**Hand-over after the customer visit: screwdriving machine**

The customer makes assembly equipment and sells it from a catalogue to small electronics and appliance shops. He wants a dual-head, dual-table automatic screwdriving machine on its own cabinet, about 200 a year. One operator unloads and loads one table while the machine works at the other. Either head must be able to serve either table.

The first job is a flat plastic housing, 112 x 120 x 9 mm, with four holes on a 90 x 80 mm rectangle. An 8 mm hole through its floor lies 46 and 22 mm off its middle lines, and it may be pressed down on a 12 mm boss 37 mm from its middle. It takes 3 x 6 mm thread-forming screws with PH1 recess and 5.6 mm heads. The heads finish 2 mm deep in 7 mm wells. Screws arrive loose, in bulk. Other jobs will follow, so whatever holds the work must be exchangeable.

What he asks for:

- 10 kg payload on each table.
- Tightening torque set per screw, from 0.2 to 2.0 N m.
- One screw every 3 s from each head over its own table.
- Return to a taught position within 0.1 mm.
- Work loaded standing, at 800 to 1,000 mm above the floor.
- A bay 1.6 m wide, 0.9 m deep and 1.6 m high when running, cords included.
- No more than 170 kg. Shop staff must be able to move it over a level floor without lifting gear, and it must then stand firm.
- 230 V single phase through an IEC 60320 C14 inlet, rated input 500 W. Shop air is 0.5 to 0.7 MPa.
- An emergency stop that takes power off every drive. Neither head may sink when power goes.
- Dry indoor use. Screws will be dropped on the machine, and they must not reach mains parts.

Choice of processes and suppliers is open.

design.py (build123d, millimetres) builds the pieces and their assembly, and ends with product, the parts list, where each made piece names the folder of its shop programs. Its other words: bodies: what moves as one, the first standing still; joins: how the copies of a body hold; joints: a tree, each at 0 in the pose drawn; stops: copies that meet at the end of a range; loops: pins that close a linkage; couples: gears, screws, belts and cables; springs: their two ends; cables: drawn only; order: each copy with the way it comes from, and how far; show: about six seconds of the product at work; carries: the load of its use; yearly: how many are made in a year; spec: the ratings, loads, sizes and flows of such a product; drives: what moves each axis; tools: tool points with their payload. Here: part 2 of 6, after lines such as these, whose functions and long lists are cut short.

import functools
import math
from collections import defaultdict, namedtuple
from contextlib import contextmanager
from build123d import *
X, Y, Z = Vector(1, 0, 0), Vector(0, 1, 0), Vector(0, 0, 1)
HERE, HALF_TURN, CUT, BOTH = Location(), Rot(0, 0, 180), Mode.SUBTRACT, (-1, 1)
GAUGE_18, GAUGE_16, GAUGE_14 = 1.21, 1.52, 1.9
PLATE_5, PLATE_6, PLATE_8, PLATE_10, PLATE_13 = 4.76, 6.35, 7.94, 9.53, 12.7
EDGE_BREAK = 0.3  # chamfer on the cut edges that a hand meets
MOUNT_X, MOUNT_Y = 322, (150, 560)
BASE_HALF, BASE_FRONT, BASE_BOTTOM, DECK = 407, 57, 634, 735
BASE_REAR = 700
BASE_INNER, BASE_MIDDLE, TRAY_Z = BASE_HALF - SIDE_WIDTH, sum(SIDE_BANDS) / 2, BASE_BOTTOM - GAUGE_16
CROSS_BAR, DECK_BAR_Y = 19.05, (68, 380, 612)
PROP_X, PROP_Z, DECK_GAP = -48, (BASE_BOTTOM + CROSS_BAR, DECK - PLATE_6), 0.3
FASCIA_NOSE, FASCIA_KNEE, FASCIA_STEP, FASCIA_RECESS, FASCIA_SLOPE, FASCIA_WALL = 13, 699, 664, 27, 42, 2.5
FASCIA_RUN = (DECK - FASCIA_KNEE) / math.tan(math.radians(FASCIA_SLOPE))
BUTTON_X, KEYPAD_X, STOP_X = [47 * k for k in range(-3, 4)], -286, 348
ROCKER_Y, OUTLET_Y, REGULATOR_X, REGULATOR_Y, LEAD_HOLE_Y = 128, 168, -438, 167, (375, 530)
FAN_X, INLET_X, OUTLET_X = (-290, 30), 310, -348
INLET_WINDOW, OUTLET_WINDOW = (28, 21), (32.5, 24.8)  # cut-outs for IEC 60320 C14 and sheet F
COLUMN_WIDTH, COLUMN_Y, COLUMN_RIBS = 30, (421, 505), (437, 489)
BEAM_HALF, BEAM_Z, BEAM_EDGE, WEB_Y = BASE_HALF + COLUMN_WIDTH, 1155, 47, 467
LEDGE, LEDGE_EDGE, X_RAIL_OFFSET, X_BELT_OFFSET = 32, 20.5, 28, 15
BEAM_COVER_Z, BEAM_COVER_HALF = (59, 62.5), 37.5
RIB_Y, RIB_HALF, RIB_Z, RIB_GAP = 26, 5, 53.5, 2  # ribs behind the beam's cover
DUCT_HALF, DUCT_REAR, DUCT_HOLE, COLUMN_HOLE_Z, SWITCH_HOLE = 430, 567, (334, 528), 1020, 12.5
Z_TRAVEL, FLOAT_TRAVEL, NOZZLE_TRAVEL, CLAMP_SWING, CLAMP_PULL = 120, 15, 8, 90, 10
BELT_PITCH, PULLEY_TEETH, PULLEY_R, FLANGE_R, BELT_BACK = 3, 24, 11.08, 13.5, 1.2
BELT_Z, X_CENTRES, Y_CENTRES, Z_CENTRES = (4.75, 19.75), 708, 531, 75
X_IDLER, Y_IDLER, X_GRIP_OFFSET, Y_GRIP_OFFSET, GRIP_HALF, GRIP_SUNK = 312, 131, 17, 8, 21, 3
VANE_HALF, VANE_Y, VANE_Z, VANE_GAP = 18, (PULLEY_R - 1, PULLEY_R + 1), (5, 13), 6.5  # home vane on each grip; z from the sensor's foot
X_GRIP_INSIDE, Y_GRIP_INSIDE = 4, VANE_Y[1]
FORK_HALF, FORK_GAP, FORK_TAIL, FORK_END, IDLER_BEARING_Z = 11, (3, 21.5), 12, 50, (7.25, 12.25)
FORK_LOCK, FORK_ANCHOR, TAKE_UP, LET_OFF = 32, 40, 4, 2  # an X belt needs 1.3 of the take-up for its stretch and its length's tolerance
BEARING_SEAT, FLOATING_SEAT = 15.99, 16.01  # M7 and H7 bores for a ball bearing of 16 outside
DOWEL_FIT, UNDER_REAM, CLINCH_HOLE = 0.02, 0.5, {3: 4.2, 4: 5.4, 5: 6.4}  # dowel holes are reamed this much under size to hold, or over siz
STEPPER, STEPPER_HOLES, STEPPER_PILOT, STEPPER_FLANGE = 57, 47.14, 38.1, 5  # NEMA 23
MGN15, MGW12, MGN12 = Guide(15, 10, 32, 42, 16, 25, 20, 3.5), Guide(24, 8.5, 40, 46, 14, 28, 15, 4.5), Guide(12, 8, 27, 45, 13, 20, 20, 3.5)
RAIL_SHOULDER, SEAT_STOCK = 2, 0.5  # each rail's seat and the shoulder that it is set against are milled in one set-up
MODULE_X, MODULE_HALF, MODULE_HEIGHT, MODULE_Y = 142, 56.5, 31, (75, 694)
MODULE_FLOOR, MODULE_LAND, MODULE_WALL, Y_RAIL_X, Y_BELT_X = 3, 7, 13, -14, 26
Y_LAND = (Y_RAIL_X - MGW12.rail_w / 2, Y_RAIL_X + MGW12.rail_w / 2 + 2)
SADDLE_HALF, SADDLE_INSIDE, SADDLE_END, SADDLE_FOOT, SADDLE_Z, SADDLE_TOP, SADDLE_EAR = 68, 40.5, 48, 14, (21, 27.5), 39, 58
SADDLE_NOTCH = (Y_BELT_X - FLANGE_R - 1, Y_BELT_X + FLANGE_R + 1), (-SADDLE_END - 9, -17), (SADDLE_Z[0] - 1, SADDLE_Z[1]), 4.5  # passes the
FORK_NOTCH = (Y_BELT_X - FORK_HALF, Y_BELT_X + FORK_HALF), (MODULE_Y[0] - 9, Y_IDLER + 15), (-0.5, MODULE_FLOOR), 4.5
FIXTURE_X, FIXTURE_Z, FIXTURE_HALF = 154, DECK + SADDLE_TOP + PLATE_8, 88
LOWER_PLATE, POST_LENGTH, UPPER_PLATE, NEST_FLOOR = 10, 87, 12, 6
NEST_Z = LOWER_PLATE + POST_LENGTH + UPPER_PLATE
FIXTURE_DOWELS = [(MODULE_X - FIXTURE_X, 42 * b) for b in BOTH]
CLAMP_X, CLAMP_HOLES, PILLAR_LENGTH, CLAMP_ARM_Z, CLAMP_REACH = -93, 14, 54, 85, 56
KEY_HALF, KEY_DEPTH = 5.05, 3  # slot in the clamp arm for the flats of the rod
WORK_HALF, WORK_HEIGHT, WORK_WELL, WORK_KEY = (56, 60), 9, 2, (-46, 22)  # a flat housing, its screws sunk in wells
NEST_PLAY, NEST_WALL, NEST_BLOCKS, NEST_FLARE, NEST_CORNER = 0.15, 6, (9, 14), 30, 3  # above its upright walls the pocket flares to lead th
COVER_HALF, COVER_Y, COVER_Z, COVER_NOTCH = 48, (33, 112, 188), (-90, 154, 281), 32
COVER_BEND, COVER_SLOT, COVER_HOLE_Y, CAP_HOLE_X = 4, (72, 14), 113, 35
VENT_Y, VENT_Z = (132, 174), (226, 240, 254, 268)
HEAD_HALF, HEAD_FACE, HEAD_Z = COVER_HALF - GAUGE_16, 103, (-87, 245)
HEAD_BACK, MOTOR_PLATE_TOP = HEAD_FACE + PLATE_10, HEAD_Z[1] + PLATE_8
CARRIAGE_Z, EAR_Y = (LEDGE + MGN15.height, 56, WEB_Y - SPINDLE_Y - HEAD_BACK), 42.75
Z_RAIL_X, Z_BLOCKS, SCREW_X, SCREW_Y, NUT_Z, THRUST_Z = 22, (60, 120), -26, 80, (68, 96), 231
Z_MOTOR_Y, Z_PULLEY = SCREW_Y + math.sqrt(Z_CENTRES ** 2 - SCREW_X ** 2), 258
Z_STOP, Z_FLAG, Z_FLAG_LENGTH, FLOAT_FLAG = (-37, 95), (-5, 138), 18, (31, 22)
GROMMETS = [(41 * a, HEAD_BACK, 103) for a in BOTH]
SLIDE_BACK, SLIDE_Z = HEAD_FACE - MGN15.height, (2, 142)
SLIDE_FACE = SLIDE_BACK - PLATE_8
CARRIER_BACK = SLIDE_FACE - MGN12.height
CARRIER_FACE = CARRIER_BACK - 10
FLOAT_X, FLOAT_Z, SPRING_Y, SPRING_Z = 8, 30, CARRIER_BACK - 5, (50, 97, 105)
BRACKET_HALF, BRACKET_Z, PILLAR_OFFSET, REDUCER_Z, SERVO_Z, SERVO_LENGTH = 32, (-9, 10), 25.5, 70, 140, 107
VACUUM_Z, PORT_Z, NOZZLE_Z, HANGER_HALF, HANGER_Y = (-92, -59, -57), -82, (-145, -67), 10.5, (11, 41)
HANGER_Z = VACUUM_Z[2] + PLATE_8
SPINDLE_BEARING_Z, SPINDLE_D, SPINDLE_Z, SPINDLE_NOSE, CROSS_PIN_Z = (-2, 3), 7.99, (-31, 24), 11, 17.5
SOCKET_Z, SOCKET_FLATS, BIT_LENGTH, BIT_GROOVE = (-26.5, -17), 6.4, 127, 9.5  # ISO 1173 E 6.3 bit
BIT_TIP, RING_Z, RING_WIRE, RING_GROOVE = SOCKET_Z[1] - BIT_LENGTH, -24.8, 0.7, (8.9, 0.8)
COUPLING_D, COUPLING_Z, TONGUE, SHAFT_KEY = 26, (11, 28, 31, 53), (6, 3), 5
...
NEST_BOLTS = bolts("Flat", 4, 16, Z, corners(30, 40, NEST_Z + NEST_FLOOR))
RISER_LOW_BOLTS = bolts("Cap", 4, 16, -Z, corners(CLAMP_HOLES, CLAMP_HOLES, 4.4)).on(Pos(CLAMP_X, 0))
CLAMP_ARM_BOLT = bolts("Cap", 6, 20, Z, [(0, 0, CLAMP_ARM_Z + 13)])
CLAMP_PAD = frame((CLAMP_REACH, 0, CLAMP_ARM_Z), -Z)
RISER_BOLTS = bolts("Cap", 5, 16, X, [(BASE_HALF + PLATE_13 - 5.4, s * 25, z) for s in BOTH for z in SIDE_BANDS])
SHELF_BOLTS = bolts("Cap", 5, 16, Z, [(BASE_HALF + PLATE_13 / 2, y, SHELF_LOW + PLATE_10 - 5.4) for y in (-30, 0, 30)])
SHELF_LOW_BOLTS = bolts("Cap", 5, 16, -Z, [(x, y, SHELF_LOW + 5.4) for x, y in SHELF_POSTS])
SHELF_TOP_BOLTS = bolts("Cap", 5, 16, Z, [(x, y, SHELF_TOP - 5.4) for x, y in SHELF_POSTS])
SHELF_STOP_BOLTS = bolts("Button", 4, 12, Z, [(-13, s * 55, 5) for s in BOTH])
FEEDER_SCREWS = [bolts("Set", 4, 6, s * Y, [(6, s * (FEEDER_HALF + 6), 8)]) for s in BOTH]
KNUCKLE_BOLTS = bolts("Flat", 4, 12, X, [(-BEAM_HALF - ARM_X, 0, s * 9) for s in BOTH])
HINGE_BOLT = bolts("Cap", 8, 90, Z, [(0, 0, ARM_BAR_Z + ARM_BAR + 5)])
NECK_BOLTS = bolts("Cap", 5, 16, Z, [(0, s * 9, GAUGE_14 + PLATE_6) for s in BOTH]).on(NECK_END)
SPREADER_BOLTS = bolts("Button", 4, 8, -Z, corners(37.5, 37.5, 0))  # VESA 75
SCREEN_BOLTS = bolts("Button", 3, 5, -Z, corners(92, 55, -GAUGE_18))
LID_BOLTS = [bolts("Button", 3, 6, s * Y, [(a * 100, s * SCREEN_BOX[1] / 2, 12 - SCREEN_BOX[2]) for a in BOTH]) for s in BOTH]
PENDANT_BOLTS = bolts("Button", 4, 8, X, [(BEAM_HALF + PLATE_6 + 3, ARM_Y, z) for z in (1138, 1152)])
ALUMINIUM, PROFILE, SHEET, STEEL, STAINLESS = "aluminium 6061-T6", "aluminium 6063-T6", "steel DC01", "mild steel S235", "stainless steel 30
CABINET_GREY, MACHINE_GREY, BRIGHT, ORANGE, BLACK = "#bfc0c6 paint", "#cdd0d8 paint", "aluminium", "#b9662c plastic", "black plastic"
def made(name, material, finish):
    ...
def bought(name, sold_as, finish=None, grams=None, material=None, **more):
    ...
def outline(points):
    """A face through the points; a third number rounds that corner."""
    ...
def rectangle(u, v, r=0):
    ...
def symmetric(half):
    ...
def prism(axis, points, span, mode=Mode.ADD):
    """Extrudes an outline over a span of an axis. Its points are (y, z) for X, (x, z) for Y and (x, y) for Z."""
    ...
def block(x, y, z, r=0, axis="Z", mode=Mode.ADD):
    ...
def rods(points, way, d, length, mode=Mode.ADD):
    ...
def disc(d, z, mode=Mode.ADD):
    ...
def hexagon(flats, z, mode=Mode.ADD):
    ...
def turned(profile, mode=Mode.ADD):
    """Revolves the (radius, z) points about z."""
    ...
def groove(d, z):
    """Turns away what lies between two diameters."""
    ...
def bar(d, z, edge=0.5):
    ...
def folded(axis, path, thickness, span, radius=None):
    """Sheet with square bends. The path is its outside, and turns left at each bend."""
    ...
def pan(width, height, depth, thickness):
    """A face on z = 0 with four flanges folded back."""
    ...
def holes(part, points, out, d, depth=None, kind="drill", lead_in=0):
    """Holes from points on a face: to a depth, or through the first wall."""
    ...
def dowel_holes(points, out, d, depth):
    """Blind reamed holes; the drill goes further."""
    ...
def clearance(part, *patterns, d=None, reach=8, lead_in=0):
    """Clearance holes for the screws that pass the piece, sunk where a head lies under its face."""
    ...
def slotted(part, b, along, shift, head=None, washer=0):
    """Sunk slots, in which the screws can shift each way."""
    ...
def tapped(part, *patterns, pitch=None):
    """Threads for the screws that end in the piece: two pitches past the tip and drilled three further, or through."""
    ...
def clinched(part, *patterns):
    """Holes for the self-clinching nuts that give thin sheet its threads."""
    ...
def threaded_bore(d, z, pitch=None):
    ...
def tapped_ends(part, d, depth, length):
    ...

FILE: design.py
@made("Deck bar", STEEL, "zinc steel")
def make_deck_bar():
    with BuildPart() as p:
        Box(2 * BASE_INNER, CROSS_BAR, CROSS_BAR)
        tapped(p, BAR_BOLTS, BED_BOLTS.on(*MODULES).seen_from(DECK_BARS[1]), DECK_BOLTS.on(Pos(0, 0, DECK), *SIDE_DECKS).seen_from(DECK_BARS[1]))
        holes(p, [(s * MODULE_X + MODULE_DOWELS[0][0], 0, CROSS_BAR / 2) for s in BOTH], Z, 6 - DOWEL_FIT, kind="ream")
    return p.part


@made("Foot bar", STEEL, "zinc steel")
def make_foot_bar():
    with BuildPart() as p:
        Box(2 * BASE_INNER, CROSS_BAR, CROSS_BAR)
        tapped(p, BAR_BOLTS, FRAME_EARTH.seen_from(FOOT_BARS[1]), bolts("Set", 8, 15, -Z, [(s * MOUNT_X, 0, -CROSS_BAR / 2) for s in BOTH]))
        clearance(p, PROP_LOW_BOLTS.on(*MODULES).seen_from(FOOT_BARS[0]))
    return p.part


@made("Bed post", ALUMINIUM, BRIGHT)
def make_bed_post():  # shares a table's load among all five cross bars: 0.1 of sag at 10 kg
    return post(12.7, PROP_Z[1] - PROP_Z[0], 4, 7)


@made("Electrics tray", "galvanised steel DX51D", "zinc steel")
def make_electrics_tray():
    with BuildPart() as p:
        block(about(BASE_HALF - 6), (BASE_FRONT, BASE_REAR), (TRAY_Z, BASE_BOTTOM), 3)
        with Locations((60, 105, TRAY_Z)), GridLocations(12, 0, 14, 1):
            Box(5, 50, 10, mode=CUT)
        clearance(p, TRAY_BOLTS)
        holes(p, [(s * MOUNT_X, y, BASE_BOTTOM) for s in BOTH for y in MOUNT_Y], Z, CLEARANCE[8])
        holes(p, [(BOARD_AT[0] + x, BOARD_AT[1] + y, BASE_BOTTOM) for x, y in BOARD_HOLES], Z, 4.2)
        clinched(p, TRAY_EARTH, *[CASE_BOLTS[name].on(*[Pos(*at, BASE_BOTTOM) for at in case[3]]) for name, case in CASES.items()])
    return p.part


@made("Rear panel", SHEET, MACHINE_GREY)
def make_rear_panel():
    with BuildPart() as p:
        block(about(BASE_HALF), (BASE_MIDDLE - DECK, BASE_MIDDLE - BASE_BOTTOM), (-GAUGE_16, 0), 2)
        with Locations(*[(x, 0) for x in FAN_X]), GridLocations(0, 7, 1, 6):
            Box(42, 4.5, 10, mode=CUT)
        for x, (width, height) in ((INLET_X, INLET_WINDOW), (OUTLET_X, OUTLET_WINDOW)):
            block(about(width / 2, x), about(height / 2), (-3, 1), 3.5, mode=CUT)
        clearance(p, REAR_BOLTS.seen_from(REAR), PANEL_EARTH.seen_from(REAR), FAN_BOLTS.on(*[Pos(x, 0) for x in FAN_X]))
        clearance(p, OUTLET_BOLTS.on(Pos(OUTLET_X, 0)), d=2.3)
        clinched(p, SOCKET_BOLTS.on(Pos(INLET_X, 0)))
    return p.part


@made("Fascia", PROFILE, MACHINE_GREY)
def make_fascia():
    w, nose, recess = FASCIA_WALL, FASCIA_NOSE, FASCIA_RECESS
    knee = FASCIA_KNEE - w * math.tan(math.radians(45 - FASCIA_SLOPE / 2))
    with BuildPart() as p:
        outside = [(BASE_FRONT, DECK), (nose + FASCIA_RUN, DECK, 2), (nose, FASCIA_KNEE, 2), (nose, FASCIA_STEP, 2), (recess, FASCIA_STEP), (recess, BASE_BOTTOM, 2), (BASE_FRONT, BASE_BOTTOM)]
        inside = [(BASE_FRONT, BASE_BOTTOM + w), (recess + 10, BASE_BOTTOM + w), (recess + 10, BASE_BOTTOM + 10, 2), (recess + w, BASE_BOTTOM + 10), (recess + w, FASCIA_STEP + w), (nose + w, FASCIA_STEP + w),
                  (nose + w, 674), (nose + 10, 674, 2), (nose + 10, 682, 2), (nose + w, 682), (nose + w, knee), tuple(point(PANEL, (0, 19.5, -w))[1:]), tuple(point(PANEL, (0, 19.5, -7))[1:]), (BASE_FRONT, DECK - 9)]
        prism("X", outside + inside, about(BASE_HALF))
        extrude(PANEL * Pos(0, 0, 1) * outline(rectangle(about(60, KEYPAD_X), about(17), 3.5)), w + 2, dir=heading(PANEL, -Z), mode=CUT)
        for places, d in ((BUTTON_X, 19.5), ([STOP_X], 22.5), (about(65, KEYPAD_X), 3.4)):
            holes(p, [point(PANEL, (x, 0, 0)) for x in places], heading(PANEL, Z), d)
        tapped(p, *FASCIA_BOLTS)
    return p.part


@made("Fascia cap", SHEET, MACHINE_GREY)
def make_fascia_cap():
    with BuildPart() as p:
        prism("X", [(90, DECK, 2), (FASCIA_NOSE + FASCIA_RUN, DECK, 2), (FASCIA_NOSE, FASCIA_KNEE, 2), (FASCIA_NOSE, FASCIA_STEP, 2), (FASCIA_RECESS, FASCIA_STEP, 1), (FASCIA_RECESS, BASE_BOTTOM, 2), (90, BASE_BOTTOM, 2)], (0, GAUGE_16))
        clearance(p, FASCIA_BOLTS[1].on(Pos(-BASE_HALF, 0)))
    return p.part


def deck_strip(half):
    block(about(half), (BASE_FRONT + DECK_GAP, BASE_REAR - DECK_GAP), (-PLATE_6, 0), 1)


@made("Y bed", ALUMINIUM, MACHINE_GREY)
def make_y_bed():  # the strip of the deck under a Y module; the two lift out as one, with the motor, and go back on their dowels
    with BuildPart() as p:
        deck_strip(MODULE_HALF)
        clearance(p, BED_BOLTS, PROP_TOP_BOLTS, SWITCH_BOLTS.on(Y_SWITCH))
        tapped(p, HOUSING_BOLTS, MOTOR_BOLTS.on(Y_MOTOR), FORK_BOLT.on(Y_DRIVE))
        holes(p, [point(Y_MOTOR, (0, 0, PLATE_6))], Z, STEPPER_PILOT + 0.1, kind="bore")
        holes(p, [point(Y_DRIVE, (FORK_ANCHOR, 0, 0))], Z, 5 - DOWEL_FIT, kind="ream")
        holes(p, [(x, y, 0) for x, y in MODULE_DOWELS], Z, 6 + DOWEL_FIT, kind="ream")
        holes(p, [point(Y_SWITCH, (SWITCH_HOLE, 0, -MODULE_FLOOR))], Z, CABLE_HOLE["sensor"])
    return p.part


@made("Centre deck", ALUMINIUM, MACHINE_GREY)
def make_centre_deck():
    with BuildPart() as p:
        deck_strip(MODULE_X - MODULE_HALF - DECK_GAP)
        clearance(p, DECK_BOLTS)
        tapped(p, CHAIN_FOOT_BOLTS.on(*Y_CHAIN_FEET).on(Pos(0, 0, -DECK)))
        holes(p, [(s * Y_CHAIN_X, Y_CHAIN_FOOT + Y_CHAIN_HOLE, 0) for s in BOTH], Z, CABLE_HOLE["deck"])
    return p.part


@made("Side deck", ALUMINIUM, MACHINE_GREY)
def make_side_deck():
    """Slides out to the rear and opens the electrics, while the axes stay as they were set."""
    with BuildPart() as p:
        deck_strip((BASE_INNER - MODULE_X - MODULE_HALF) / 2 - DECK_GAP)
        clearance(p, DECK_BOLTS)
    return p.part


@made("Regulator bracket", SHEET, "zinc steel")
def make_regulator_bracket():
    with BuildPart() as p:
        folded("Y", [(-BASE_HALF, DECK - 40), (-BASE_HALF, DECK), (REGULATOR_X - 21, DECK)], GAUGE_14, about(34, REGULATOR_Y))
        for s in BOTH:
            prism("Z", [(-BASE_HALF - 14, REGULATOR_Y + s * 35), (REGULATOR_X - 22, REGULATOR_Y + s * 35), (REGULATOR_X - 22, REGULATOR_Y + s * 12)], (DECK - 3, DECK + 1), CUT)
        holes(p, [(REGULATOR_X, REGULATOR_Y, DECK)], Z, 30.5)
        clearance(p, REGULATOR_BOLTS)
    return p.part


@made("IO board", "FR4", "green plastic")
def make_io_board():
    with BuildPart() as p:
        block(about(BOARD_SIZE[0] / 2), about(BOARD_SIZE[1] / 2), (0, 1.6))
        clearance(p, BOARD_BOLTS, d=3.2)
    return p.part


# ---------------------------------------------------------------- Belt drives

@made("Idler fork", ALUMINIUM, BRIGHT)
def make_idler_fork():
    top, tail, cheek, slot = sum(FORK_GAP), FORK_TAIL - 2, FORK_GAP[1] + 0.2, (FORK_LOCK - TAKE_UP, FORK_ANCHOR + LET_OFF)
    with BuildPart() as p:
        prism("Y", [(-8, 0), (FORK_END, 0), (FORK_END, tail), (21, tail, 2.5), (21, top), (-8, top), (-8, cheek), (16.5, cheek, 2.5), (16.5, FORK_GAP[0], 2.5), (-8, FORK_GAP[0])], about(FORK_HALF - 2))
        with BuildSketch(), Locations((sum(slot) / 2, 0)):
            SlotCenterToCenter(slot[1] - slot[0], 5.5)
        extrude(amount=tail, mode=CUT)
        holes(p, [(0, 0, top)], Z, 5 - DOWEL_FIT, top, "ream", 0.3)
        tapped(p, JACK_SCREW)
        rods([point(JACK_SCREW.seats[0])], -X, JACK_SCREW.d, JACK_SCREW.length, CUT)
    return p.part


@made("Idler", ALUMINIUM, BRIGHT)
def make_idler():
    low, high = FORK_GAP[0] + 0.5, FORK_GAP[1] - 0.5
    with BuildPart() as p:
        turned([(FLANGE_R, low), (FLANGE_R, low + 1), (PULLEY_R, low + 1), (PULLEY_R, high - 1), (FLANGE_R, high - 1), (FLANGE_R, high)])
        holes(p, [(0, 0, high)], Z, BEARING_SEAT, high - IDLER_BEARING_Z[0], "bore", 0.3)  # seat for two 625 bearings
        holes(p, [(0, 0, high)], Z, 13)
    return p.part


@made("Idler spacer", "brass C360", "brass")
def make_idler_spacer():
    with BuildPart() as p:
        bar(7.5, (0, IDLER_BEARING_Z[0] - FORK_GAP[0]), 0.2)
        holes(p, [(0, 0, 0)], -Z, 5.1)
    return p.part


def belt_grip(top, inside, sensor_foot, screws):
    """The belt's two ends lie in a slit, each with seven teeth in a row of pockets. A vane beside them covers the home sensor from home to beyond the buffer."""
    teeth, (low, roof) = GRIP_HALF // BELT_PITCH, (sensor_foot + z for z in VANE_Z)
    with BuildPart() as p:
        block(about(GRIP_HALF), (-4.2, VANE_Y[0] - VANE_GAP), (4, roof), 2.5)
        block(about(GRIP_HALF), (-4.2, VANE_Y[1]), (roof, roof + 5), 2.5)
        block(about(GRIP_HALF), (-4.2, inside), (roof, top), 2.5)
        block(about(VANE_HALF), VANE_Y, (low, roof))
        holes(p, [(BELT_PITCH * (k + 0.5), 0.4, 4) for k in range(-teeth, teeth)], -Z, 2, BELT_Z[1] - 3.5, "counterbore")
        block(about(GRIP_HALF), (-BELT_BACK - 0.1, 0.1), (4, BELT_Z[1] + 0.5), mode=CUT)
        tapped(p, screws)
    return p.part


@made("X belt grip", ALUMINIUM, BRIGHT)
def make_x_belt_grip():
    return belt_grip(CARRIAGE_Z[0] + GRIP_SUNK, X_GRIP_INSIDE, 0, X_GRIP_BOLTS)


@made("Y belt grip", ALUMINIUM, BRIGHT)
def make_y_belt_grip():
    return belt_grip(SADDLE_Z[0] + GRIP_SUNK, Y_GRIP_INSIDE, MODULE_FLOOR, Y_GRIP_BOLTS)


@made("End stop", ALUMINIUM, BRIGHT)
def make_end_stop():
    with BuildPart() as p:
        block(about(12.5), (-24, 0), (0, 19.5), 1)
        clearance(p, END_STOP_BOLTS)
        tapped(p, BUMPER_STUD.on(*STOP_BUFFERS))
    return p.part


def grip_pocket(place, inside, z):
    extrude(place * Pos(0, 0, z) * outline(rectangle(about(GRIP_HALF + 0.1), (-4.3, inside + 0.1), 2.5)), GRIP_SUNK, dir=Z, mode=CUT)


# ---------------------------------------------------------------- Y modules and fixtures

@made("Y housing", PROFILE, MACHINE_GREY)
def make_y_housing():
    with BuildPart() as p:
        wall = [(MODULE_HALF, 0), (MODULE_HALF, 5), (MODULE_HALF - 1.5, 5), (MODULE_HALF - 1.5, 7), (MODULE_HALF, 7), (MODULE_HALF, MODULE_WALL), (41.5, MODULE_WALL), (41.5, MODULE_FLOOR)]
        (datum, edge), shoulder = Y_LAND, MODULE_LAND + RAIL_SHOULDER
        land = [(edge, MODULE_FLOOR), (edge, MODULE_LAND), (datum, MODULE_LAND), (datum, shoulder), (datum - 3, shoulder), (datum - 3, MODULE_FLOOR)]
        prism("Y", wall + land + [(-x, z) for x, z in reversed(wall)], MODULE_Y)
        block(*FORK_NOTCH, mode=CUT)
        holes(p, [point(Y_MOTOR, (0, 0, PLATE_6 + MODULE_FLOOR))], Z, 29, kind="bore")
        holes(p, [point(Y_SWITCH, (SWITCH_HOLE, 0, 0))], Z, CABLE_HOLE["sensor"])
        holes(p, [(x, y, MODULE_FLOOR) for x, y in MODULE_DOWELS], Z, 6 + DOWEL_FIT, kind="ream")
        covered = [seat.position for seat in BED_BOLTS.seats + PROP_TOP_BOLTS.seats if seat.position.Y > MODULE_Y[0]]
        holes(p, [(at.X, at.Y, MODULE_WALL) for at in covered], Z, 9.5)  # the bed's screws come out through these
        clearance(p, HOUSING_BOLTS)
        tapped(p, Y_RAIL_BOLTS.on(Y_RAIL), END_STOP_BOLTS.on(*Y_END_STOPS), SWITCH_BOLTS.on(Y_SWITCH), *CAP_LOW_BOLTS)
    return p.part


@made("Y cover", PROFILE, MACHINE_GREY)
def make_y_cover():
    with BuildPart() as p:
        prism("Y", symmetric([(MODULE_HALF, MODULE_HEIGHT, 2), (MODULE_HALF, 21), (47.5, 21), (47.5, MODULE_HEIGHT - 2.5)]), MODULE_Y)
        tapped(p, *CAP_HIGH_BOLTS)
    return p.part


@made("Y end cap", "stainless steel 304", "stainless steel")
def make_y_end_cap():
    with BuildPart() as p:
        block(about(MODULE_HALF), (MODULE_Y[0] - GAUGE_14, MODULE_Y[0]), (0.3, MODULE_HEIGHT), 2, "Y")
        clearance(p, CAP_LOW_BOLTS[0], CAP_HIGH_BOLTS[0])
    return p.part


@made("Y saddle", ALUMINIUM, BRIGHT)
def make_y_saddle():
    with BuildPart() as p:
        prism("Y", symmetric([(SADDLE_INSIDE, SADDLE_Z[0]), (SADDLE_INSIDE, SADDLE_FOOT), (SADDLE_HALF, SADDLE_FOOT), (SADDLE_HALF, SADDLE_TOP), (SADDLE_EAR, SADDLE_TOP), (SADDLE_EAR, 20), (46.5, 20), (46.5, SADDLE_Z[1])]), about(SADDLE_END))
        grip_pocket(Y_GRIP, Y_GRIP_INSIDE, SADDLE_Z[0])
        clearance(p, BLOCK_BOLTS[MGW12].on(*Y_BLOCKS), Y_GRIP_BOLTS.on(Y_GRIP))
        block(*SADDLE_NOTCH, mode=CUT)
        tapped(p, TABLE_BOLTS)
    return p.part


@made("Table plate", ALUMINIUM, BRIGHT)
def make_table_plate():
    with BuildPart() as p:
        block(about(SADDLE_HALF + 2), about(82), (SADDLE_TOP, SADDLE_TOP + PLATE_8), 3)
        clearance(p, TABLE_BOLTS)
        tapped(p, FIXTURE_BOLTS.on(TABLE_TO_FIXTURE))
        holes(p, [point(TABLE_TO_FIXTURE, at) for at in FIXTURE_DOWELS], Z, 6 - DOWEL_FIT, kind="ream", lead_in=0.3)
    return p.part

@made("Fixture base", "phenolic laminate", ORANGE)
def make_fixture_base():
    with BuildPart() as p:
        block((-116, 78), about(FIXTURE_HALF), (0, LOWER_PLATE), 6)
        slotted(p, FIXTURE_BOLTS, Y, 12, 12.7, WASHER)
        clearance(p, POST_LOW_BOLTS, RISER_LOW_BOLTS)
        holes(p, [(x + 78 * k, y, LOWER_PLATE) for x, y in FIXTURE_DOWELS for k in (-1, 0, 1)], Z, 6.1)
        tapped(p, CHAIN_BRACKET_BOLTS.on(*CHAIN_BRACKETS))
    return p.part


def fixture_top_outline(inset):
    inner, outer, y, notch = -74 + inset, 85 - inset, FIXTURE_HALF - inset, 48 + inset
    return [(inner, -y, 6), (outer, -y, 6), (outer, -notch, 3), (outer - 18, -notch, 8), (outer - 18, notch, 8), (outer, notch, 3), (outer, y, 6), (inner, y, 6)]


@made("Fixture top", "phenolic laminate", ORANGE)
def make_fixture_top():
    with BuildPart() as p:
        prism("Z", fixture_top_outline(0), (NEST_Z - UPPER_PLATE, NEST_Z))
        clearance(p, POST_TOP_BOLTS)
        tapped(p, NEST_BOLTS)
    return p.part


@made("Nest", "acetal (POM)", BLACK)
def make_nest():
    """Side blocks and four angled corners locate the work all round; a peg lets it in one way only."""
    floor, (low, high), (x, y) = NEST_Z + NEST_FLOOR, NEST_BLOCKS, WORK_HALF
    pocket = outline(rectangle(about(x + NEST_PLAY), about(y + NEST_PLAY), NEST_CORNER))
    with BuildPart() as p:
        prism("Z", fixture_top_outline(2), (NEST_Z, floor))
        for a, b, _ in corners(1, 1, 0):
            corner = [(x - 6, 34, 0), (x + 8, 34, 3), (x + 8, y - 4, 2.5), (x + 14, y - 4, 2.5), (x + 14, 83, 3), (x - 6, 83, 3)]
            prism("Z", [(a * u, b * v, r) for u, v, r in corner], (floor, floor + low))
            block(about(19, 25 * a), about(5, b * (y + 3)), (floor, floor + (high if b > 0 else low)), 2)
        extrude(Pos(0, 0, floor) * pocket, NEST_WALL, dir=Z, mode=CUT)
        extrude(Pos(0, 0, floor + NEST_WALL) * pocket, high, dir=Z, taper=-NEST_FLARE, mode=CUT)
        rods([(*WORK_KEY, floor)], Z, 6, NEST_WALL)
        clearance(p, NEST_BOLTS)
    return p.part


def post(d, length, thread, depth):
    with BuildPart() as p:
        bar(d, (0, length))
        tapped_ends(p, thread, depth, length)
    return p.part


@made("Fixture post", ALUMINIUM, BRIGHT)
def make_fixture_post():
    return post(12.7, POST_LENGTH, 5, 12)


@made("Clamp pillar", ALUMINIUM, BRIGHT)
def make_clamp_pillar():
    return post(7.938, PILLAR_LENGTH, 4, 11)


@made("Clamp arm", ALUMINIUM, BRIGHT)
def make_clamp_arm():
    z = CLAMP_ARM_Z
    with BuildPart() as p:
        prism("Y", [(-10, z), (14, z), (18, z + 4, 6), (CLAMP_REACH - 11, z + 4, 6), (CLAMP_REACH - 7, z), (CLAMP_REACH + 7, z), (CLAMP_REACH + 7, z + 13, 4), (-10, z + 13, 2)], about(8))
        block(about(KEY_HALF), about(8), (z, z + KEY_DEPTH), mode=CUT)  # keys on the flats of the rod
        clearance(p, CLAMP_ARM_BOLT)
        tapped(p, BUMPER_STUD.on(CLAMP_PAD))
    return p.part


@made("Chain bracket", SHEET, "zinc steel")
def make_chain_bracket():
    with BuildPart() as p:
        folded("Y", [(0, 22), (0, 0), (22, 0)], GAUGE_14, about(14))
        clearance(p, CHAIN_BRACKET_BOLTS)
        clinched(p, Y_CHAIN_BOLTS)
    return p.part


# ---------------------------------------------------------------- Columns and beam

def column(s):
    x, z, k = sorted((s * BASE_HALF, s * BEAM_HALF)), (BASE_BOTTOM, BEAM_Z - BEAM_EDGE), s > 0
    with BuildPart() as p:
        block(x, COLUMN_Y, z, 2)
        for y in ((COLUMN_Y[0] + 3, COLUMN_RIBS[0] - 6.5), (COLUMN_RIBS[0] + 6.5, COLUMN_RIBS[1] - 6.5), (COLUMN_RIBS[1] + 6.5, COLUMN_Y[1] - 3)):
            block((x[0] + 3, x[1] - 3), y, z, 1, mode=CUT)
        for y in COLUMN_RIBS:
            block(about(2, s * BASE_HALF), about(4, y), z, mode=CUT)
        clearance(p, COLUMN_BOLTS[k], lead_in=EDGE_BREAK)
        tapped(p, BEAM_CAP_BOLTS[k], COLUMN_EARTH)
        holes(p, COLUMN_DOWELS[k], -s * X, 5 + DOWEL_FIT, kind="ream")
        dowel_holes([BEAM_DOWELS[k]], Z, 5 - DOWEL_FIT, 7)
        holes(p, [(s * BASE_HALF, sum(COLUMN_Y) / 2, BASE_MIDDLE)], -s * X, CABLE_HOLE["base"])  # cable way
        holes(p, [(sum(x) / 2, COLUMN_Y[1], COLUMN_HOLE_Z)], Y, CABLE_HOLE["column"], 24)  # cable way
    return p.part


@made("Left column", PROFILE, MACHINE_GREY)
def make_left_column():
    return column(-1)


@made("Right column", PROFILE, MACHINE_GREY)
def make_right_column():
    return column(1)


@made("Beam", PROFILE, MACHINE_GREY)
def make_beam():
    """Two ledges carry the rails; the belts run behind them, and the motors sit behind the web.
    The rails' threads are drilled through the rails themselves, which are marked and stay with their beam."""
    front, back, wall = WEB_Y - COLUMN_Y[0], WEB_Y - COLUMN_Y[1], BEAM_EDGE - 2.5
    datum, shoulder = X_RAIL_OFFSET + MGN15.rail_w / 2, LEDGE + RAIL_SHOULDER
    with BuildPart() as p:
        ledge = [(wall, shoulder), (datum, shoulder), (datum, LEDGE), (LEDGE_EDGE, LEDGE), (LEDGE_EDGE, LEDGE - 6), (33, LEDGE - 6, 1)]
        prism("X", symmetric([(BEAM_EDGE, back, 1), (BEAM_EDGE, front), (wall, front), *ledge, (33, 0, 1)]), about(BEAM_HALF))
        block(about(BEAM_HALF), about(wall), (back + 3, -PLATE_6), mode=CUT)
        for turn in (HERE, HALF_TURN):
            x, y, _ = point(turn * X_MOTOR)
            block(about(STEPPER / 2 + 1, x), about(STEPPER / 2 + 0.95, y), (back, back + 3), 3.5, mode=CUT)
            holes(p, [(x, y, -PLATE_6)], -Z, STEPPER_PILOT + 0.1, 2, "bore")
            holes(p, [(x, y, -PLATE_6)], -Z, 29, kind="bore")
            holes(p, [point(turn * X_DRIVE, (FORK_ANCHOR, 0, 0))], Z, 5 - DOWEL_FIT, kind="ream")
            holes(p, [point(turn * X_SWITCH, (SWITCH_HOLE, 0, back))], -Z, CABLE_HOLE["sensor"], -back)
            tapped(p, *[b.on(turn) for b in (MOTOR_BOLTS.on(X_MOTOR), FORK_BOLT.on(X_DRIVE), SWITCH_BOLTS.on(X_SWITCH))])
        clearance(p, CHAIN_FOOT_BOLTS.on(X_CHAIN_FEET[1]).seen_from(BEAM), d=7)
        tapped(p, X_RAIL_BOLTS.on(*X_RAILS), BEAM_COVER_BOLTS, *[b.seen_from(BEAM) for b in (DUCT_BOLTS, BEAM_EARTH, *BEAM_CAP_BOLTS)])
        dowel_holes([point(BEAM.inverse(), at) for at in BEAM_DOWELS], -Y, 5 + DOWEL_FIT, 6)
    return p.part


@made("Beam cover", PROFILE, MACHINE_GREY)
def make_beam_cover():
    (back, face), (inner, outer) = BEAM_COVER_Z, about(RIB_HALF, RIB_Y)
    with BuildPart() as p:
        prism("X", symmetric([(inner, back), (inner, RIB_Z), (outer, RIB_Z), (outer, back), (BEAM_COVER_HALF, back), (BEAM_COVER_HALF, face, 2)]), about(BEAM_HALF - 0.3))
        clearance(p, BEAM_COVER_BOLTS)
    return p.part


@made("Cover post", ALUMINIUM, BRIGHT)
def make_cover_post():
    with BuildPart() as p:
        bar(9.525, (0, RIB_Z - LEDGE))
        holes(p, [(0, 0, 0)], -Z, CLEARANCE[4])
    return p.part


@made("Beam cap", ALUMINIUM, MACHINE_GREY)
def make_beam_cap():
    front, (low, high) = WEB_Y - BEAM_COVER_Z[1], about(BEAM_EDGE, BEAM_Z)
    with BuildPart() as p:
        prism("X", [(front, high, 3), (front, low, 3), (COLUMN_Y[0], low, 3), (COLUMN_Y[0], 1038, 3), (COLUMN_Y[1], 1038, 3), (COLUMN_Y[1], high, 3)], (0, PLATE_6))
        clearance(p, BEAM_CAP_BOLTS[1].on(Pos(-BEAM_HALF, 0)), KNUCKLE_BOLTS.on(Pos(BEAM_HALF + PLATE_6, 0) * SHOULDER))
        tapped(p, PENDANT_BOLTS.on(Pos(-BEAM_HALF, 0)))
    return p.part


@made("Cable duct", SHEET, MACHINE_GREY)
def make_cable_duct():  # carries both chains and covers the X motors
    top = BEAM_Z + BEAM_EDGE + GAUGE_16
    with BuildPart() as p:
        folded("X", [(DUCT_REAR, BEAM_Z - 30), (DUCT_REAR, top), (450, top)], GAUGE_16, about(DUCT_HALF))
        clearance(p, DUCT_BOLTS)
        holes(p, [(s * DUCT_HOLE[0], DUCT_HOLE[1], top) for s in BOTH], Z, CABLE_HOLE["duct"])
        clinched(p, CHAIN_FOOT_BOLTS.on(*X_CHAIN_FEET), DUCT_EARTH)
    return p.part


@made("X carriage", ALUMINIUM, BRIGHT)
def make_x_carriage():
    with BuildPart() as p:
        block(about(COVER_HALF), about(BEAM_EDGE), CARRIAGE_Z[:2])
        for x in ((-COVER_HALF, -37.5), about(9), (37.5, COVER_HALF)):
            for s in BOTH:
                block(x, about(BEAM_EDGE - EAR_Y, s * EAR_Y), CARRIAGE_Z[1:])
        for s in BOTH:
            block(about(COVER_HALF), about(RIB_HALF + 1.5, s * RIB_Y), (RIB_Z - RIB_GAP, CARRIAGE_Z[1]), mode=CUT)
        grip_pocket(X_GRIP, X_GRIP_INSIDE, CARRIAGE_Z[0])
        clearance(p, BLOCK_BOLTS[MGN15].on(*X_BLOCKS), X_GRIP_BOLTS.on(X_GRIP))
        holes(p, [(0, s * EAR_Y, CARRIAGE_Z[2]) for s in BOTH], Z, 3 - DOWEL_FIT, kind="ream")
        tapped(p, HEAD_BOLTS.seen_from(HEAD_TO_CARRIAGE), BUMPER_STUD.on(X_BUFFER, MEETING_BUMPER))
    return p.part


# ---------------------------------------------------------------- Heads

@made("Head plate", ALUMINIUM, BRIGHT)
def make_head_plate():
    with BuildPart() as p:
        block(about(HEAD_HALF), (HEAD_FACE, HEAD_BACK), HEAD_Z)
        clearance(p, HEAD_BOLTS, SCREW_FOOT_BOLTS)
        holes(p, [(0, HEAD_BACK, s * EAR_Y) for s in BOTH], Y, 3.1, lead_in=0.3)
        holes(p, GROMMETS, Y, 8)
        tapped(p, Z_RAIL_BOLTS.on(Z_RAIL), END_STOP_BOLTS.on(Z_END_STOP), SWITCH_BOLTS.on(Z_SWITCH), MOTOR_PLATE_BOLTS, *HEAD_COVER_BOLTS)
    return p.part


@made("Screw foot", ALUMINIUM, BRIGHT)
def make_screw_foot():
    top = HEAD_Z[0] + 12
    with BuildPart() as p:
        block((-44, -12), (SCREW_Y - 13, HEAD_FACE), (HEAD_Z[0], top), 1)
        holes(p, [(SCREW_X, SCREW_Y, top)], Z, FLOATING_SEAT, 6, "bore", 0.3)  # the 688 bearing floats in it, 1 clear of the floor
        holes(p, [(SCREW_X, SCREW_Y, top)], Z, 13)
        tapped(p, SCREW_FOOT_BOLTS, Z_STOP_SCREW)
    return p.part


@made("Thrust housing", ALUMINIUM, BRIGHT)
def make_thrust_housing():
    with BuildPart() as p:
        block(about(16), about(16), (THRUST_Z - 4, HEAD_Z[1]), 3)
        holes(p, [(0, 0, HEAD_Z[1])], Z, 22, HEAD_Z[1] - THRUST_Z, "bore", 0.3)  # seat for a pair of 708 bearings
        holes(p, [(0, 0, HEAD_Z[1])], Z, 18)
        tapped(p, THRUST_BOLTS)
    return p.part


@made("Z motor plate", ALUMINIUM, BRIGHT)
def make_z_motor_plate():
    with BuildPart() as p:
        block(about(HEAD_HALF), (SCREW_Y - 18, COVER_Y[2] - GAUGE_14), (HEAD_Z[1], MOTOR_PLATE_TOP))
        holes(p, [(0, Z_MOTOR_Y, HEAD_Z[1])], -Z, STEPPER_PILOT + 1, kind="bore", lead_in=0.3)  # the motor shifts 0.5 each way to tension the belt
        holes(p, [(SCREW_X, SCREW_Y, MOTOR_PLATE_TOP)], Z, 18)
        clearance(p, THRUST_BOLTS.on(SCREW_AXIS), MOTOR_PLATE_BOLTS)
        tapped(p, MOTOR_BOLTS.on(Z_MOTOR), HEAD_CAP_BOLTS, *FILTER_BOLTS)
    return p.part


@made("Nut bracket", ALUMINIUM, BRIGHT)
def make_nut_bracket():
    with BuildPart() as p:
        prism("Z", [(-43, SCREW_Y - 22, 3), (-10.5, SCREW_Y - 22, 3), (-10.5, SLIDE_BACK, 2.5), (4, SLIDE_BACK), (4, HEAD_FACE - 1), (-43, HEAD_FACE - 1)], NUT_Z)
        holes(p, [(SCREW_X, SCREW_Y, NUT_Z[1])], Z, 24.1, kind="bore", lead_in=0.3)
        tapped(p, NUT_BOLTS.on(SCREW_AXIS), NUT_BRACKET_BOLTS, BUMPER_STUD.on(NUT_BUMPER))
    return p.part


@made("Z slide", ALUMINIUM, BRIGHT)
def make_z_slide():
    with BuildPart() as p:
        block((-8, 41), (SLIDE_FACE, SLIDE_BACK), SLIDE_Z, 2, "Y")
        clearance(p, BLOCK_BOLTS[MGN15].on(*Z_BLOCK_PLACES), NUT_BRACKET_BOLTS)
        tapped(p, FLOAT_RAIL_BOLTS.on(FLOAT_RAIL), SPRING_SEAT_BOLTS, SWITCH_BOLTS.on(FLOAT_SWITCH), Z_FLAG_BOLTS)
    return p.part


@made("Z flag", SHEET, "zinc steel")
def make_z_flag():  # covers the home sensor from home to beyond the buffers
    x, top = Z_FLAG[0] - GAUGE_18 / 2, Z_FLAG[1]
    with BuildPart() as p:
        folded("Z", [(x, HEAD_FACE - VANE_Z[0]), (x, SLIDE_BACK), (5.5, SLIDE_BACK)], GAUGE_18, (top - Z_FLAG_LENGTH, top))
        clearance(p, Z_FLAG_BOLTS)
    return p.part


@made("Spring seat", ALUMINIUM, BRIGHT)
def make_spring_seat():  # its foot is the float's upper stop
    foot = FLOAT_Z + MGN12.block_l / 2 + FLOAT_TRAVEL
    with BuildPart() as p:
        block(about(11, FLOAT_X), (SLIDE_FACE - 10, SLIDE_FACE), (foot, SPRING_Z[2]))
        block(about(11, FLOAT_X), (SPRING_Y - 7, SLIDE_FACE), SPRING_Z[1:])
        holes(p, [(FLOAT_X, SPRING_Y, SPRING_Z[2])], Z, 5.5)
        clearance(p, SPRING_SEAT_BOLTS)
    return p.part


@made("Driver carrier", ALUMINIUM, BRIGHT)
def make_driver_carrier():
    with BuildPart() as p:
        block((-9, 37), (CARRIER_FACE, CARRIER_BACK), (BRACKET_Z[0] - 1, SPRING_Z[0]), 2, "Y")
        clearance(p, BLOCK_BOLTS[MGN12].on(FLOAT_BLOCK), BRACKET_BOLTS)
        holes(p, [(FLOAT_FLAG[0], CARRIER_FACE, FLOAT_FLAG[1])], -Y, 3 - DOWEL_FIT, kind="ream")
        tapped(p, SPRING_ROD)
    return p.part


@made("Driver bracket", ALUMINIUM, BRIGHT)
def make_driver_bracket():
    with BuildPart() as p:
        block(about(BRACKET_HALF), (-BRACKET_HALF, CARRIER_FACE), BRACKET_Z, 2)
        holes(p, [(0, 0, BRACKET_Z[0])], -Z, BEARING_SEAT, SPINDLE_BEARING_Z[1] + 5 - BRACKET_Z[0], "bore", 0.3)  # seat for two 688 bearings
        holes(p, [(0, 0, BRACKET_Z[0])], -Z, 13)
        clearance(p, PILLAR_LOW_BOLTS)
        tapped(p, BRACKET_BOLTS, HANGER_BOLTS)
        dowel_holes([(x, y, BRACKET_Z[0]) for x, y in HANGER_DOWELS], -Z, 3 + DOWEL_FIT, 5)
    return p.part


@made("Driver pillar", ALUMINIUM, BRIGHT)
def make_driver_pillar():
    length = REDUCER_Z - PLATE_6 - BRACKET_Z[1]
    with BuildPart() as p:
        block(about(6), about(6), (0, length))
        tapped_ends(p, 4, 11, length)
    return p.part


@made("Reducer plate", ALUMINIUM, BRIGHT)
def make_reducer_plate():
    with BuildPart() as p:
        block(about(BRACKET_HALF), about(BRACKET_HALF), (REDUCER_Z - PLATE_6, REDUCER_Z), 2)
        holes(p, [(0, 0, REDUCER_Z)], Z, 40.05, kind="bore", lead_in=0.3)  # 40 pilot of a size 60 reducer
        clearance(p, PILLAR_TOP_BOLTS, REDUCER_BOLTS)
    return p.part


@made("Spindle spacer", "brass C360", "brass")
def make_spindle_spacer():
    low = SPINDLE_BEARING_Z[1] + 5
    with BuildPart() as p:
        bar(10.4, (low, COUPLING_Z[0]), 0.2)
        holes(p, [(0, 0, low)], -Z, 8.1)
    return p.part


@made("Spindle shaft", "alloy steel 42CrMo4", "blackened steel")
def make_spindle_shaft():
    """Its nose is an ISO 1173 F 6.3 socket: the bit snaps in behind a wire ring, and is pulled out by hand."""
    (mouth, top), shoulder, r, nose = SPINDLE_Z, SPINDLE_BEARING_Z[0], SPINDLE_D / 2, SPINDLE_NOSE / 2
    with BuildPart() as p:
        turned([(nose - 0.5, mouth), (nose, mouth + 0.5), (nose, shoulder - 1), (5, shoulder - 1), (5, shoulder), (r, shoulder), (r, top - 0.5), (r - 0.5, top)])
        holes(p, [(0, 0, mouth)], -Z, 7.4, SOCKET_Z[0] - mouth, "counterbore", 0.5)
        holes(p, [(0, 0, mouth)], -Z, 6.5, SOCKET_Z[1] - mouth + 1.5, "counterbore")
        hexagon(SOCKET_FLATS, SOCKET_Z, CUT)
        disc(RING_GROOVE[0], about(RING_GROOVE[1] / 2, RING_Z), CUT)
        holes(p, [(0, -r, CROSS_PIN_Z)], -Y, 3 + DOWEL_FIT, SPINDLE_D, "ream")
    return p.part


@made("Nozzle hanger", ALUMINIUM, BRIGHT)
def make_nozzle_hanger():
    with BuildPart() as p:
        block(about(HANGER_HALF - 1), HANGER_Y, (HANGER_Z, BRACKET_Z[0]))
        clearance(p, HANGER_BOLTS)
        for z, out in ((HANGER_Z, -Z), (BRACKET_Z[0], Z)):
            dowel_holes([(x, y, z) for x, y in HANGER_DOWELS], out, 3 - DOWEL_FIT, 6)
    return p.part


@made("Nozzle arm", ALUMINIUM, BRIGHT)
def make_nozzle_arm():
    with BuildPart() as p:
        block(about(HANGER_HALF), (-HANGER_HALF, HANGER_Y[1]), (VACUUM_Z[2], HANGER_Z), 2)
        holes(p, [(0, 0, VACUUM_Z[2])], -Z, 12, kind="ream", lead_in=0.3)  # centres the vacuum body's spigot, and passes the bit
        holes(p, [(x, y, VACUUM_Z[2]) for x, y in HANGER_DOWELS], -Z, 3 + DOWEL_FIT, kind="ream")
        clearance(p, HANGER_BOLTS)
        tapped(p, SPIGOT_SCREW)
        rods([point(SPIGOT_SCREW.seats[0])], -X, SPIGOT_SCREW.d, SPIGOT_SCREW.length, CUT)
    return p.part


@made("Vacuum body", STAINLESS, "stainless steel")
def make_vacuum_body():
    """One screw in the spigot's groove holds it; for a change of bit it comes off with its nozzle, and goes back centred."""
    (low, roof, neck), r, spigot = VACUUM_Z, 19.05 / 2, SPIGOT_D / 2
    with BuildPart() as p:
        turned([(r - 0.8, low), (r, low + 0.8), (r, neck - 0.8), (r - 0.8, neck), (spigot, neck), (spigot, SPIGOT_TOP - 0.3), (spigot - 0.3, SPIGOT_TOP)])
        groove((SPIGOT_GROOVE[0], 2 * r), about(SPIGOT_GROOVE[1] / 2, SPIGOT_SCREW.seats[0].position.Z))
        for s in BOTH:  # seats for the fitting's gasket and the stop screw's head
            block((s * BODY_FLAT[0], s * 10), about(6), (low, BODY_FLAT[1]), mode=CUT)
        holes(p, [(0, 0, SPIGOT_TOP)], Z, 8, 3, "bore", 0.3)  # seat of the shaft seal
        holes(p, [(0, 0, low)], -Z, 11, roof - low, "bore", 0.3)
        holes(p, [(0, 0, SPIGOT_TOP)], Z, 4.8)
        tapped(p, NOZZLE_SCREW, VACUUM_PORT)
        for b in (NOZZLE_SCREW, VACUUM_PORT):
            rods([point(b.seats[0])], heading(b.seats[0], -Z), b.d, b.length, CUT)
    return p.part


@made("Nozzle", "stainless steel 420", "stainless steel")
def make_nozzle():
    tip, top = NOZZLE_Z
    with BuildPart() as p:
        bar(NOZZLE_D, NOZZLE_Z, 0.4)
        groove((WAIST_D, 12), WAIST_Z)  # takes the stop screw's point, and leads the air to the port
        holes(p, [(WAIST_D / 2, 0, WAIST_Z[0] + 2.5)], X, 2.5, WAIST_D)
        holes(p, [(0, 0, top)], Z, 6.7, SPRING_WELL, "counterbore")
        holes(p, [(0, 0, tip)], -Z, 5.8, 2.5, "counterbore", 0.8)  # catches the head of a 3 mm screw 0.9 off centre, and holds it with the bit 1.5 in its recess
        holes(p, [(0, 0, top)], Z, 5, 40)
        holes(p, [(0, 0, tip)], -Z, 5, 40)
    return p.part


def coil(outer, wire, length):
    with BuildPart() as p:
        disc(outer, (0, length))
        disc(outer - 2 * wire, (0, length), CUT)
    return p.part


FLOAT_SPRING, NOZZLE_SPRING = (7.6, 0.9, SPRING_Z[1] - SPRING_Z[0]), (6.4, 0.7, NOZZLE_TRAVEL + SPRING_WELL)


@made("Float spring", "spring steel", "steel")
def make_float_spring():  # 11 to 26 N, and 27 N of weight, press the bit into the screw
    return coil(*FLOAT_SPRING)


@made("Nozzle spring", "spring steel", "steel")
def make_nozzle_spring():  # 10 to 18 N, against the 6 N with which vacuum draws the nozzle in
    return coil(*NOZZLE_SPRING)


def head_cover(s):  # two halves, welded along the front and ground flush
    (front, waist, back), (low, step, top), across = COVER_Y, COVER_Z, about(COVER_HALF)
    with BuildPart() as p:
        folded("Z", [(0, front), (s * COVER_HALF, front), (s * COVER_HALF, back)][::s], GAUGE_16, (low, top), COVER_BEND)
        block(across, (waist, back + 9), (low - 9, step), 3, "X", CUT)
        block(about(COVER_HALF - 9), (front - 1, front + 3), (low - 9, COVER_NOTCH), 2, "Y", CUT)
        for z in VENT_Z:
            block(across, VENT_Y, about(2.6, z), 2, "X", CUT)
        block(across, about(1.75, COVER_SLOT[0]), (low - 9, low + COVER_SLOT[1]), 1.5, "X", CUT)
        holes(p, [(s * COVER_HALF, COVER_HOLE_Y, HEAD_Z[1] + PLATE_8 / 2)], s * X, CLEARANCE[3])
        clearance(p, *HEAD_COVER_BOLTS, *FILTER_BOLTS)
    return p.part


@made("Left head cover", SHEET, MACHINE_GREY)
def make_left_head_cover():
    return head_cover(-1)


@made("Right head cover", SHEET, MACHINE_GREY)
def make_right_head_cover():
    return head_cover(1)


@made("Head cap", SHEET, MACHINE_GREY)
def make_head_cap():
    with BuildPart() as p:
        folded("X", [(HEAD_BACK + 0.5, COVER_Z[1]), (COVER_Y[2], COVER_Z[1]), (COVER_Y[2], COVER_Z[2]), (COVER_Y[0] + GAUGE_16 + 0.3, COVER_Z[2])], GAUGE_14, about(HEAD_HALF - 0.3))
        fillet(p.edges().filter_by(Axis.Z).group_by(Axis.Y)[0], COVER_BEND)
        holes(p, CAP_HOLES, -Z, CABLE_HOLE["head"])
        clearance(p, HEAD_CAP_BOLTS)
        clinched(p, *X_CHAIN_BOLTS)
    return p.part


@made("Chain spacer", ALUMINIUM, BRIGHT)
def make_chain_spacer():  # sets the left head's chain in the rear lane
    with BuildPart() as p:
        bar(7.938, (0, CHAIN_LANE))
        holes(p, [(0, 0, 0)], -Z, CLEARANCE[3])
    return p.part

# ---------------------------------------------------------------- Shelves

@made("Shelf riser", ALUMINIUM, BRIGHT)
def make_shelf_riser():
    with BuildPart() as p:
        block((BASE_HALF, BASE_HALF + PLATE_13), about(42), (BASE_BOTTOM, SHELF_LOW))
        slotted(p, RISER_BOLTS, Z, SHELF_SHIFT)
        tapped(p, SHELF_BOLTS)
    return p.part


@made("Lower shelf", ALUMINIUM, BRIGHT)
def make_lower_shelf():
    with BuildPart() as p:
        block((272, 534), about(52), (SHELF_LOW, SHELF_LOW + PLATE_10), 5)
        slotted(p, SHELF_BOLTS, Y, SHELF_SHIFT)
        clearance(p, SHELF_LOW_BOLTS)
    return p.part


@made("Upper shelf", ALUMINIUM, BRIGHT)
def make_upper_shelf():
    with BuildPart() as p:
        block((FEEDER_X - 28, FEEDER_X + FEEDER_LENGTH + 28), about(FEEDER_HALF + 6), (SHELF_TOP - PLATE_10, SHELF_TOP), 5)
        clearance(p, SHELF_TOP_BOLTS)
        tapped(p, SHELF_STOP_BOLTS.on(*SHELF_STOPS))
    return p.part


@made("Shelf post", ALUMINIUM, BRIGHT)
def make_shelf_post():
    with BuildPart() as p:
        add(post(15.875, SHELF_POST, 5, 12))
        for s in BOTH:  # flats for a 14 spanner
            block(about(6), (s * POST_FLATS[0], s * 9), about(POST_FLATS[1] / 2, SHELF_POST / 2), mode=CUT)
    return p.part


@made("Shelf stop", ALUMINIUM, BRIGHT)
def make_shelf_stop():
    """Takes one end of a presenter between two corner lugs, whose set screws pinch it."""
    with BuildPart() as p:
        half = [(-22, FEEDER_HALF + 6, 1), (12, FEEDER_HALF + 6, 1), (12, FEEDER_HALF + 0.3, 1), (-4.5, FEEDER_HALF + 0.3, 3.5), (-4.5, FEEDER_HALF - 10, 3.5), (-0.3, FEEDER_HALF - 10, 0)]
        prism("Z", half + [(x, -y, r) for x, y, r in reversed(half)], (0, 5))
        for s in BOTH:
            block((-2, 12), about(2.85, s * (FEEDER_HALF + 3.15)), (5, 13), 1)
        clearance(p, SHELF_STOP_BOLTS)
        tapped(p, *FEEDER_SCREWS)
    return p.part


# ---------------------------------------------------------------- Screen arm

@made("Arm knuckle", ALUMINIUM, MACHINE_GREY)
def make_arm_knuckle():
    root = -BEAM_HALF - PLATE_6 - ARM_X
    with BuildPart() as p:
        prism("Z", [(root, -KNUCKLE_R), (root, KNUCKLE_R), (-KNUCKLE_R, KNUCKLE_R, 9), (-KNUCKLE_R, -KNUCKLE_R, 9)], about(KNUCKLE / 2))
        lug = [(-STOP_PIN_R - 4, -STOP_PIN / 2), (-STOP_PIN_R - 4, -KNUCKLE_R), (0, -KNUCKLE_R), (0, 1), (-KNUCKLE_R, 1), (-KNUCKLE_R, -STOP_PIN / 2, 3.3)]
        prism("Z", lug, (-KNUCKLE / 2, STOP_LUG - KNUCKLE / 2))
        holes(p, [(0, 0, KNUCKLE / 2)], Z, 8.2)
        tapped(p, KNUCKLE_BOLTS)
        rods([(0, 0, s.position.Z) for s in KNUCKLE_BOLTS.seats], X, KNUCKLE_BOLTS.d, 6, CUT)
    return p.part


@made("Arm bar", ALUMINIUM, MACHINE_GREY)
def make_arm_bar():
    with BuildPart() as p:
        with BuildSketch() as plan:
            with Locations((0, 0), (-ARM_LENGTH, 0)):
                Circle(KNUCKLE_R)
            Rectangle(ARM_LENGTH, 12, align=(Align.MAX, Align.CENTER))
            fillet(plan.vertices().filter_by(lambda v: abs(abs(v.Y) - 6) < 0.01), 8)
        extrude(amount=ARM_BAR)
        holes(p, [(x, 0, ARM_BAR) for x in (0, -ARM_LENGTH)], Z, 8.2)
        dowel_holes([(x, 0, ARM_BAR) for x in (-STOP_PIN_R, STOP_PIN_R - ARM_LENGTH)], Z, STOP_PIN - DOWEL_FIT, 8)
    return p.part


@made("Hinge cap", ALUMINIUM, MACHINE_GREY)
def make_hinge_cap():
    with BuildPart() as p:
        bar(19.05, (ARM_BAR_Z + ARM_BAR, ARM_BAR_Z + ARM_BAR + 15), 1)
        clearance(p, HINGE_BOLT)
    return p.part


@made("Hinge nut", ALUMINIUM, MACHINE_GREY)
def make_hinge_nut():
    with BuildPart() as p:
        bar(19.05, (-ARM_BAR_Z - ARM_BAR - 20, -ARM_BAR_Z - ARM_BAR), 1)
        tapped(p, HINGE_BOLT)
    return p.part


@made("Screen neck", ALUMINIUM, MACHINE_GREY)
def make_screen_neck():
    lean = KNUCKLE / 2 * math.tan(math.radians(SCREEN_TILT))
    stop = -STOP_PIN_R * math.sin(math.radians(SCREEN_YAW + SCREEN_SWING[1])) - STOP_PIN / 2
    with BuildPart() as p:
        prism("X", [(KNUCKLE_R, -KNUCKLE / 2), (KNUCKLE_R, KNUCKLE / 2), (lean - NECK_LENGTH, KNUCKLE / 2), (-lean - NECK_LENGTH, -KNUCKLE / 2)], about(ARM_BAR / 2))
        block((0, STOP_PIN_R + 2), (stop - 10, stop), (-KNUCKLE / 2, STOP_LUG - KNUCKLE / 2))
        holes(p, [(0, 0, KNUCKLE / 2)], Z, 8.2)
        tapped(p, NECK_BOLTS)
    return p.part


@made("Screen box", SHEET, MACHINE_GREY)
def make_screen_box():
    with BuildPart() as p:
        pan(*SCREEN_BOX, GAUGE_18)
        block(about(86), about(64), (-2, 1), 1, mode=CUT)
        clearance(p, SCREEN_BOLTS, *LID_BOLTS)
        holes(p, [(0, -SCREEN_BOX[1] / 2, SCREEN_LEAD)], -Y, 8)
    return p.part


@made("Screen lid", SHEET, MACHINE_GREY)
def make_screen_lid():
    half, back = SCREEN_BOX[1] / 2 - GAUGE_18, -SCREEN_BOX[2]
    with BuildPart() as p:
        folded("X", [(-half, back + 19), (-half, back), (half, back), (half, back + 19)], GAUGE_14, about(SCREEN_BOX[0] / 2 - GAUGE_18 - 0.4))
        clearance(p, NECK_BOLTS.on(ELBOW).seen_from(SCREEN), SPREADER_BOLTS.on(NECK_SEAT))
        clinched(p, *LID_BOLTS)
    return p.part


@made("Screen spreader", ALUMINIUM, BRIGHT)
def make_screen_spreader():  # spreads the neck's moment into the lid
    with BuildPart() as p:
        block(about(45), about(45), (GAUGE_14, GAUGE_14 + PLATE_6), 5)
        clearance(p, NECK_BOLTS.seen_from(NECK_END))
        tapped(p, SPREADER_BOLTS)
    return p.part


# ---------------------------------------------------------------- Standard parts

def screw_name(kind, d, length):
    return f"{kind} screw {'' if kind == 'Tapping' else 'M'}{d}x{length}"


@functools.cache
def make_screw(kind, d, length):
    tip, r = min(0.12 * d, 0.6), d / 2
    shank = [(r - tip, -length), (r, tip - length)]
    with BuildPart() as p:
        if kind == "Cap":
            turned([*shank, (r, 0), (CAP_HEAD[d] / 2, 0), (CAP_HEAD[d] / 2, 0.9 * d), (0.45 * CAP_HEAD[d], d)])
            hexagon(HEX_KEY[d], (0.45 * d, d), CUT)
        elif kind == "Button":
            head = min(0.95 * d, 5.25)
            turned([*shank, (r, 0), (head, 0), (head, 0.083 * d), (0.91 * head, 0.22 * d), (0.43 * head, 0.55 * d)])
            hexagon({3: 2, 4: 2.5, 5: 3, 6: 3.9}[d], (0.2 * d, d), CUT)
        elif kind == "Flat":
            turned([*shank, (r, -0.62 * d), (1.12 * d, 0)])
            hexagon({3: 2, 4: 2.5}[d], (-0.44 * d, 0), CUT)
        elif kind == "Set":
            turned([*shank, (r, 0)])
            hexagon(r, (-0.39 * min(length, 5), 0), CUT)
        else:
            turned([(0.4, -length), (r, 0.8 * d - length), (r, 0), (0.95 * d, 0), (0.95 * d, 0.48 * d), (0.62 * d, 0.83 * d)])
    return p.part


@functools.cache
def make_dowel(d, length):
    with BuildPart() as p:
        bar(d, (0, length), 0.1 * d)
    return p.part


@functools.cache
def make_cable_bush(d, length):
    with BuildPart() as p:
        turned([(d / 2, -length), (d / 2, 0), (d / 2 + 1.5, 0), (d / 2 + 1.5, 1), (d / 2 + 1, 1.5)])
        disc(d - 1.6, (-length, 2), CUT)
    return p.part


def nut(d, flats, height, pitch=None):
    with BuildPart() as p:
        hexagon(flats, (0, height))
        turned([(flats / 2, 0), (0.58 * flats, 0.05 * flats), (0.58 * flats, height - 0.05 * flats), (flats / 2, height)], Mode.INTERSECT)
        threaded_bore(d, (0, height), pitch)
    return p.part


def ring(bore, outside, z):
    with BuildPart() as p:
        disc(outside, z)
        disc(bore, z, CUT)
    return p.part


@bought("Nut M3", "ISO4032 M3")
def make_nut_m3():
    return nut(3, 5.5, 2.4)


@bought("Nut M4", "ISO4032 M4")
def make_nut_m4():
    return nut(4, 7, 3.2)


@bought("Foot lock nut", "ISO4035 M16")
def make_foot_lock_nut():
    return nut(16, 24, 8)


@bought("Weld nut", "weld nut DIN 929 M16", "steel", material=STEEL)
def make_weld_nut():
    return nut(16, 24, 13)


def clinch_nut(d, body, height):
    with BuildPart() as p:
        turned([(CLINCH_HOLE[d] / 2, -0.9), (CLINCH_HOLE[d] / 2, 0), (body / 2, 0), (body / 2, height)])
        disc(d, (-1, height), CUT)
    return p.part


@bought("Clinch nut M3", "CLINCH M3")
def make_clinch_nut_m3():
    return clinch_nut(3, 6.3, 1.5)


@bought("Clinch nut M4", "CLINCH M4")
def make_clinch_nut_m4():
    return clinch_nut(4, 7.9, 2)


@bought("Clinch nut M5", "CLINCH M5")
def make_clinch_nut_m5():
    return clinch_nut(5, 8.7, 2)
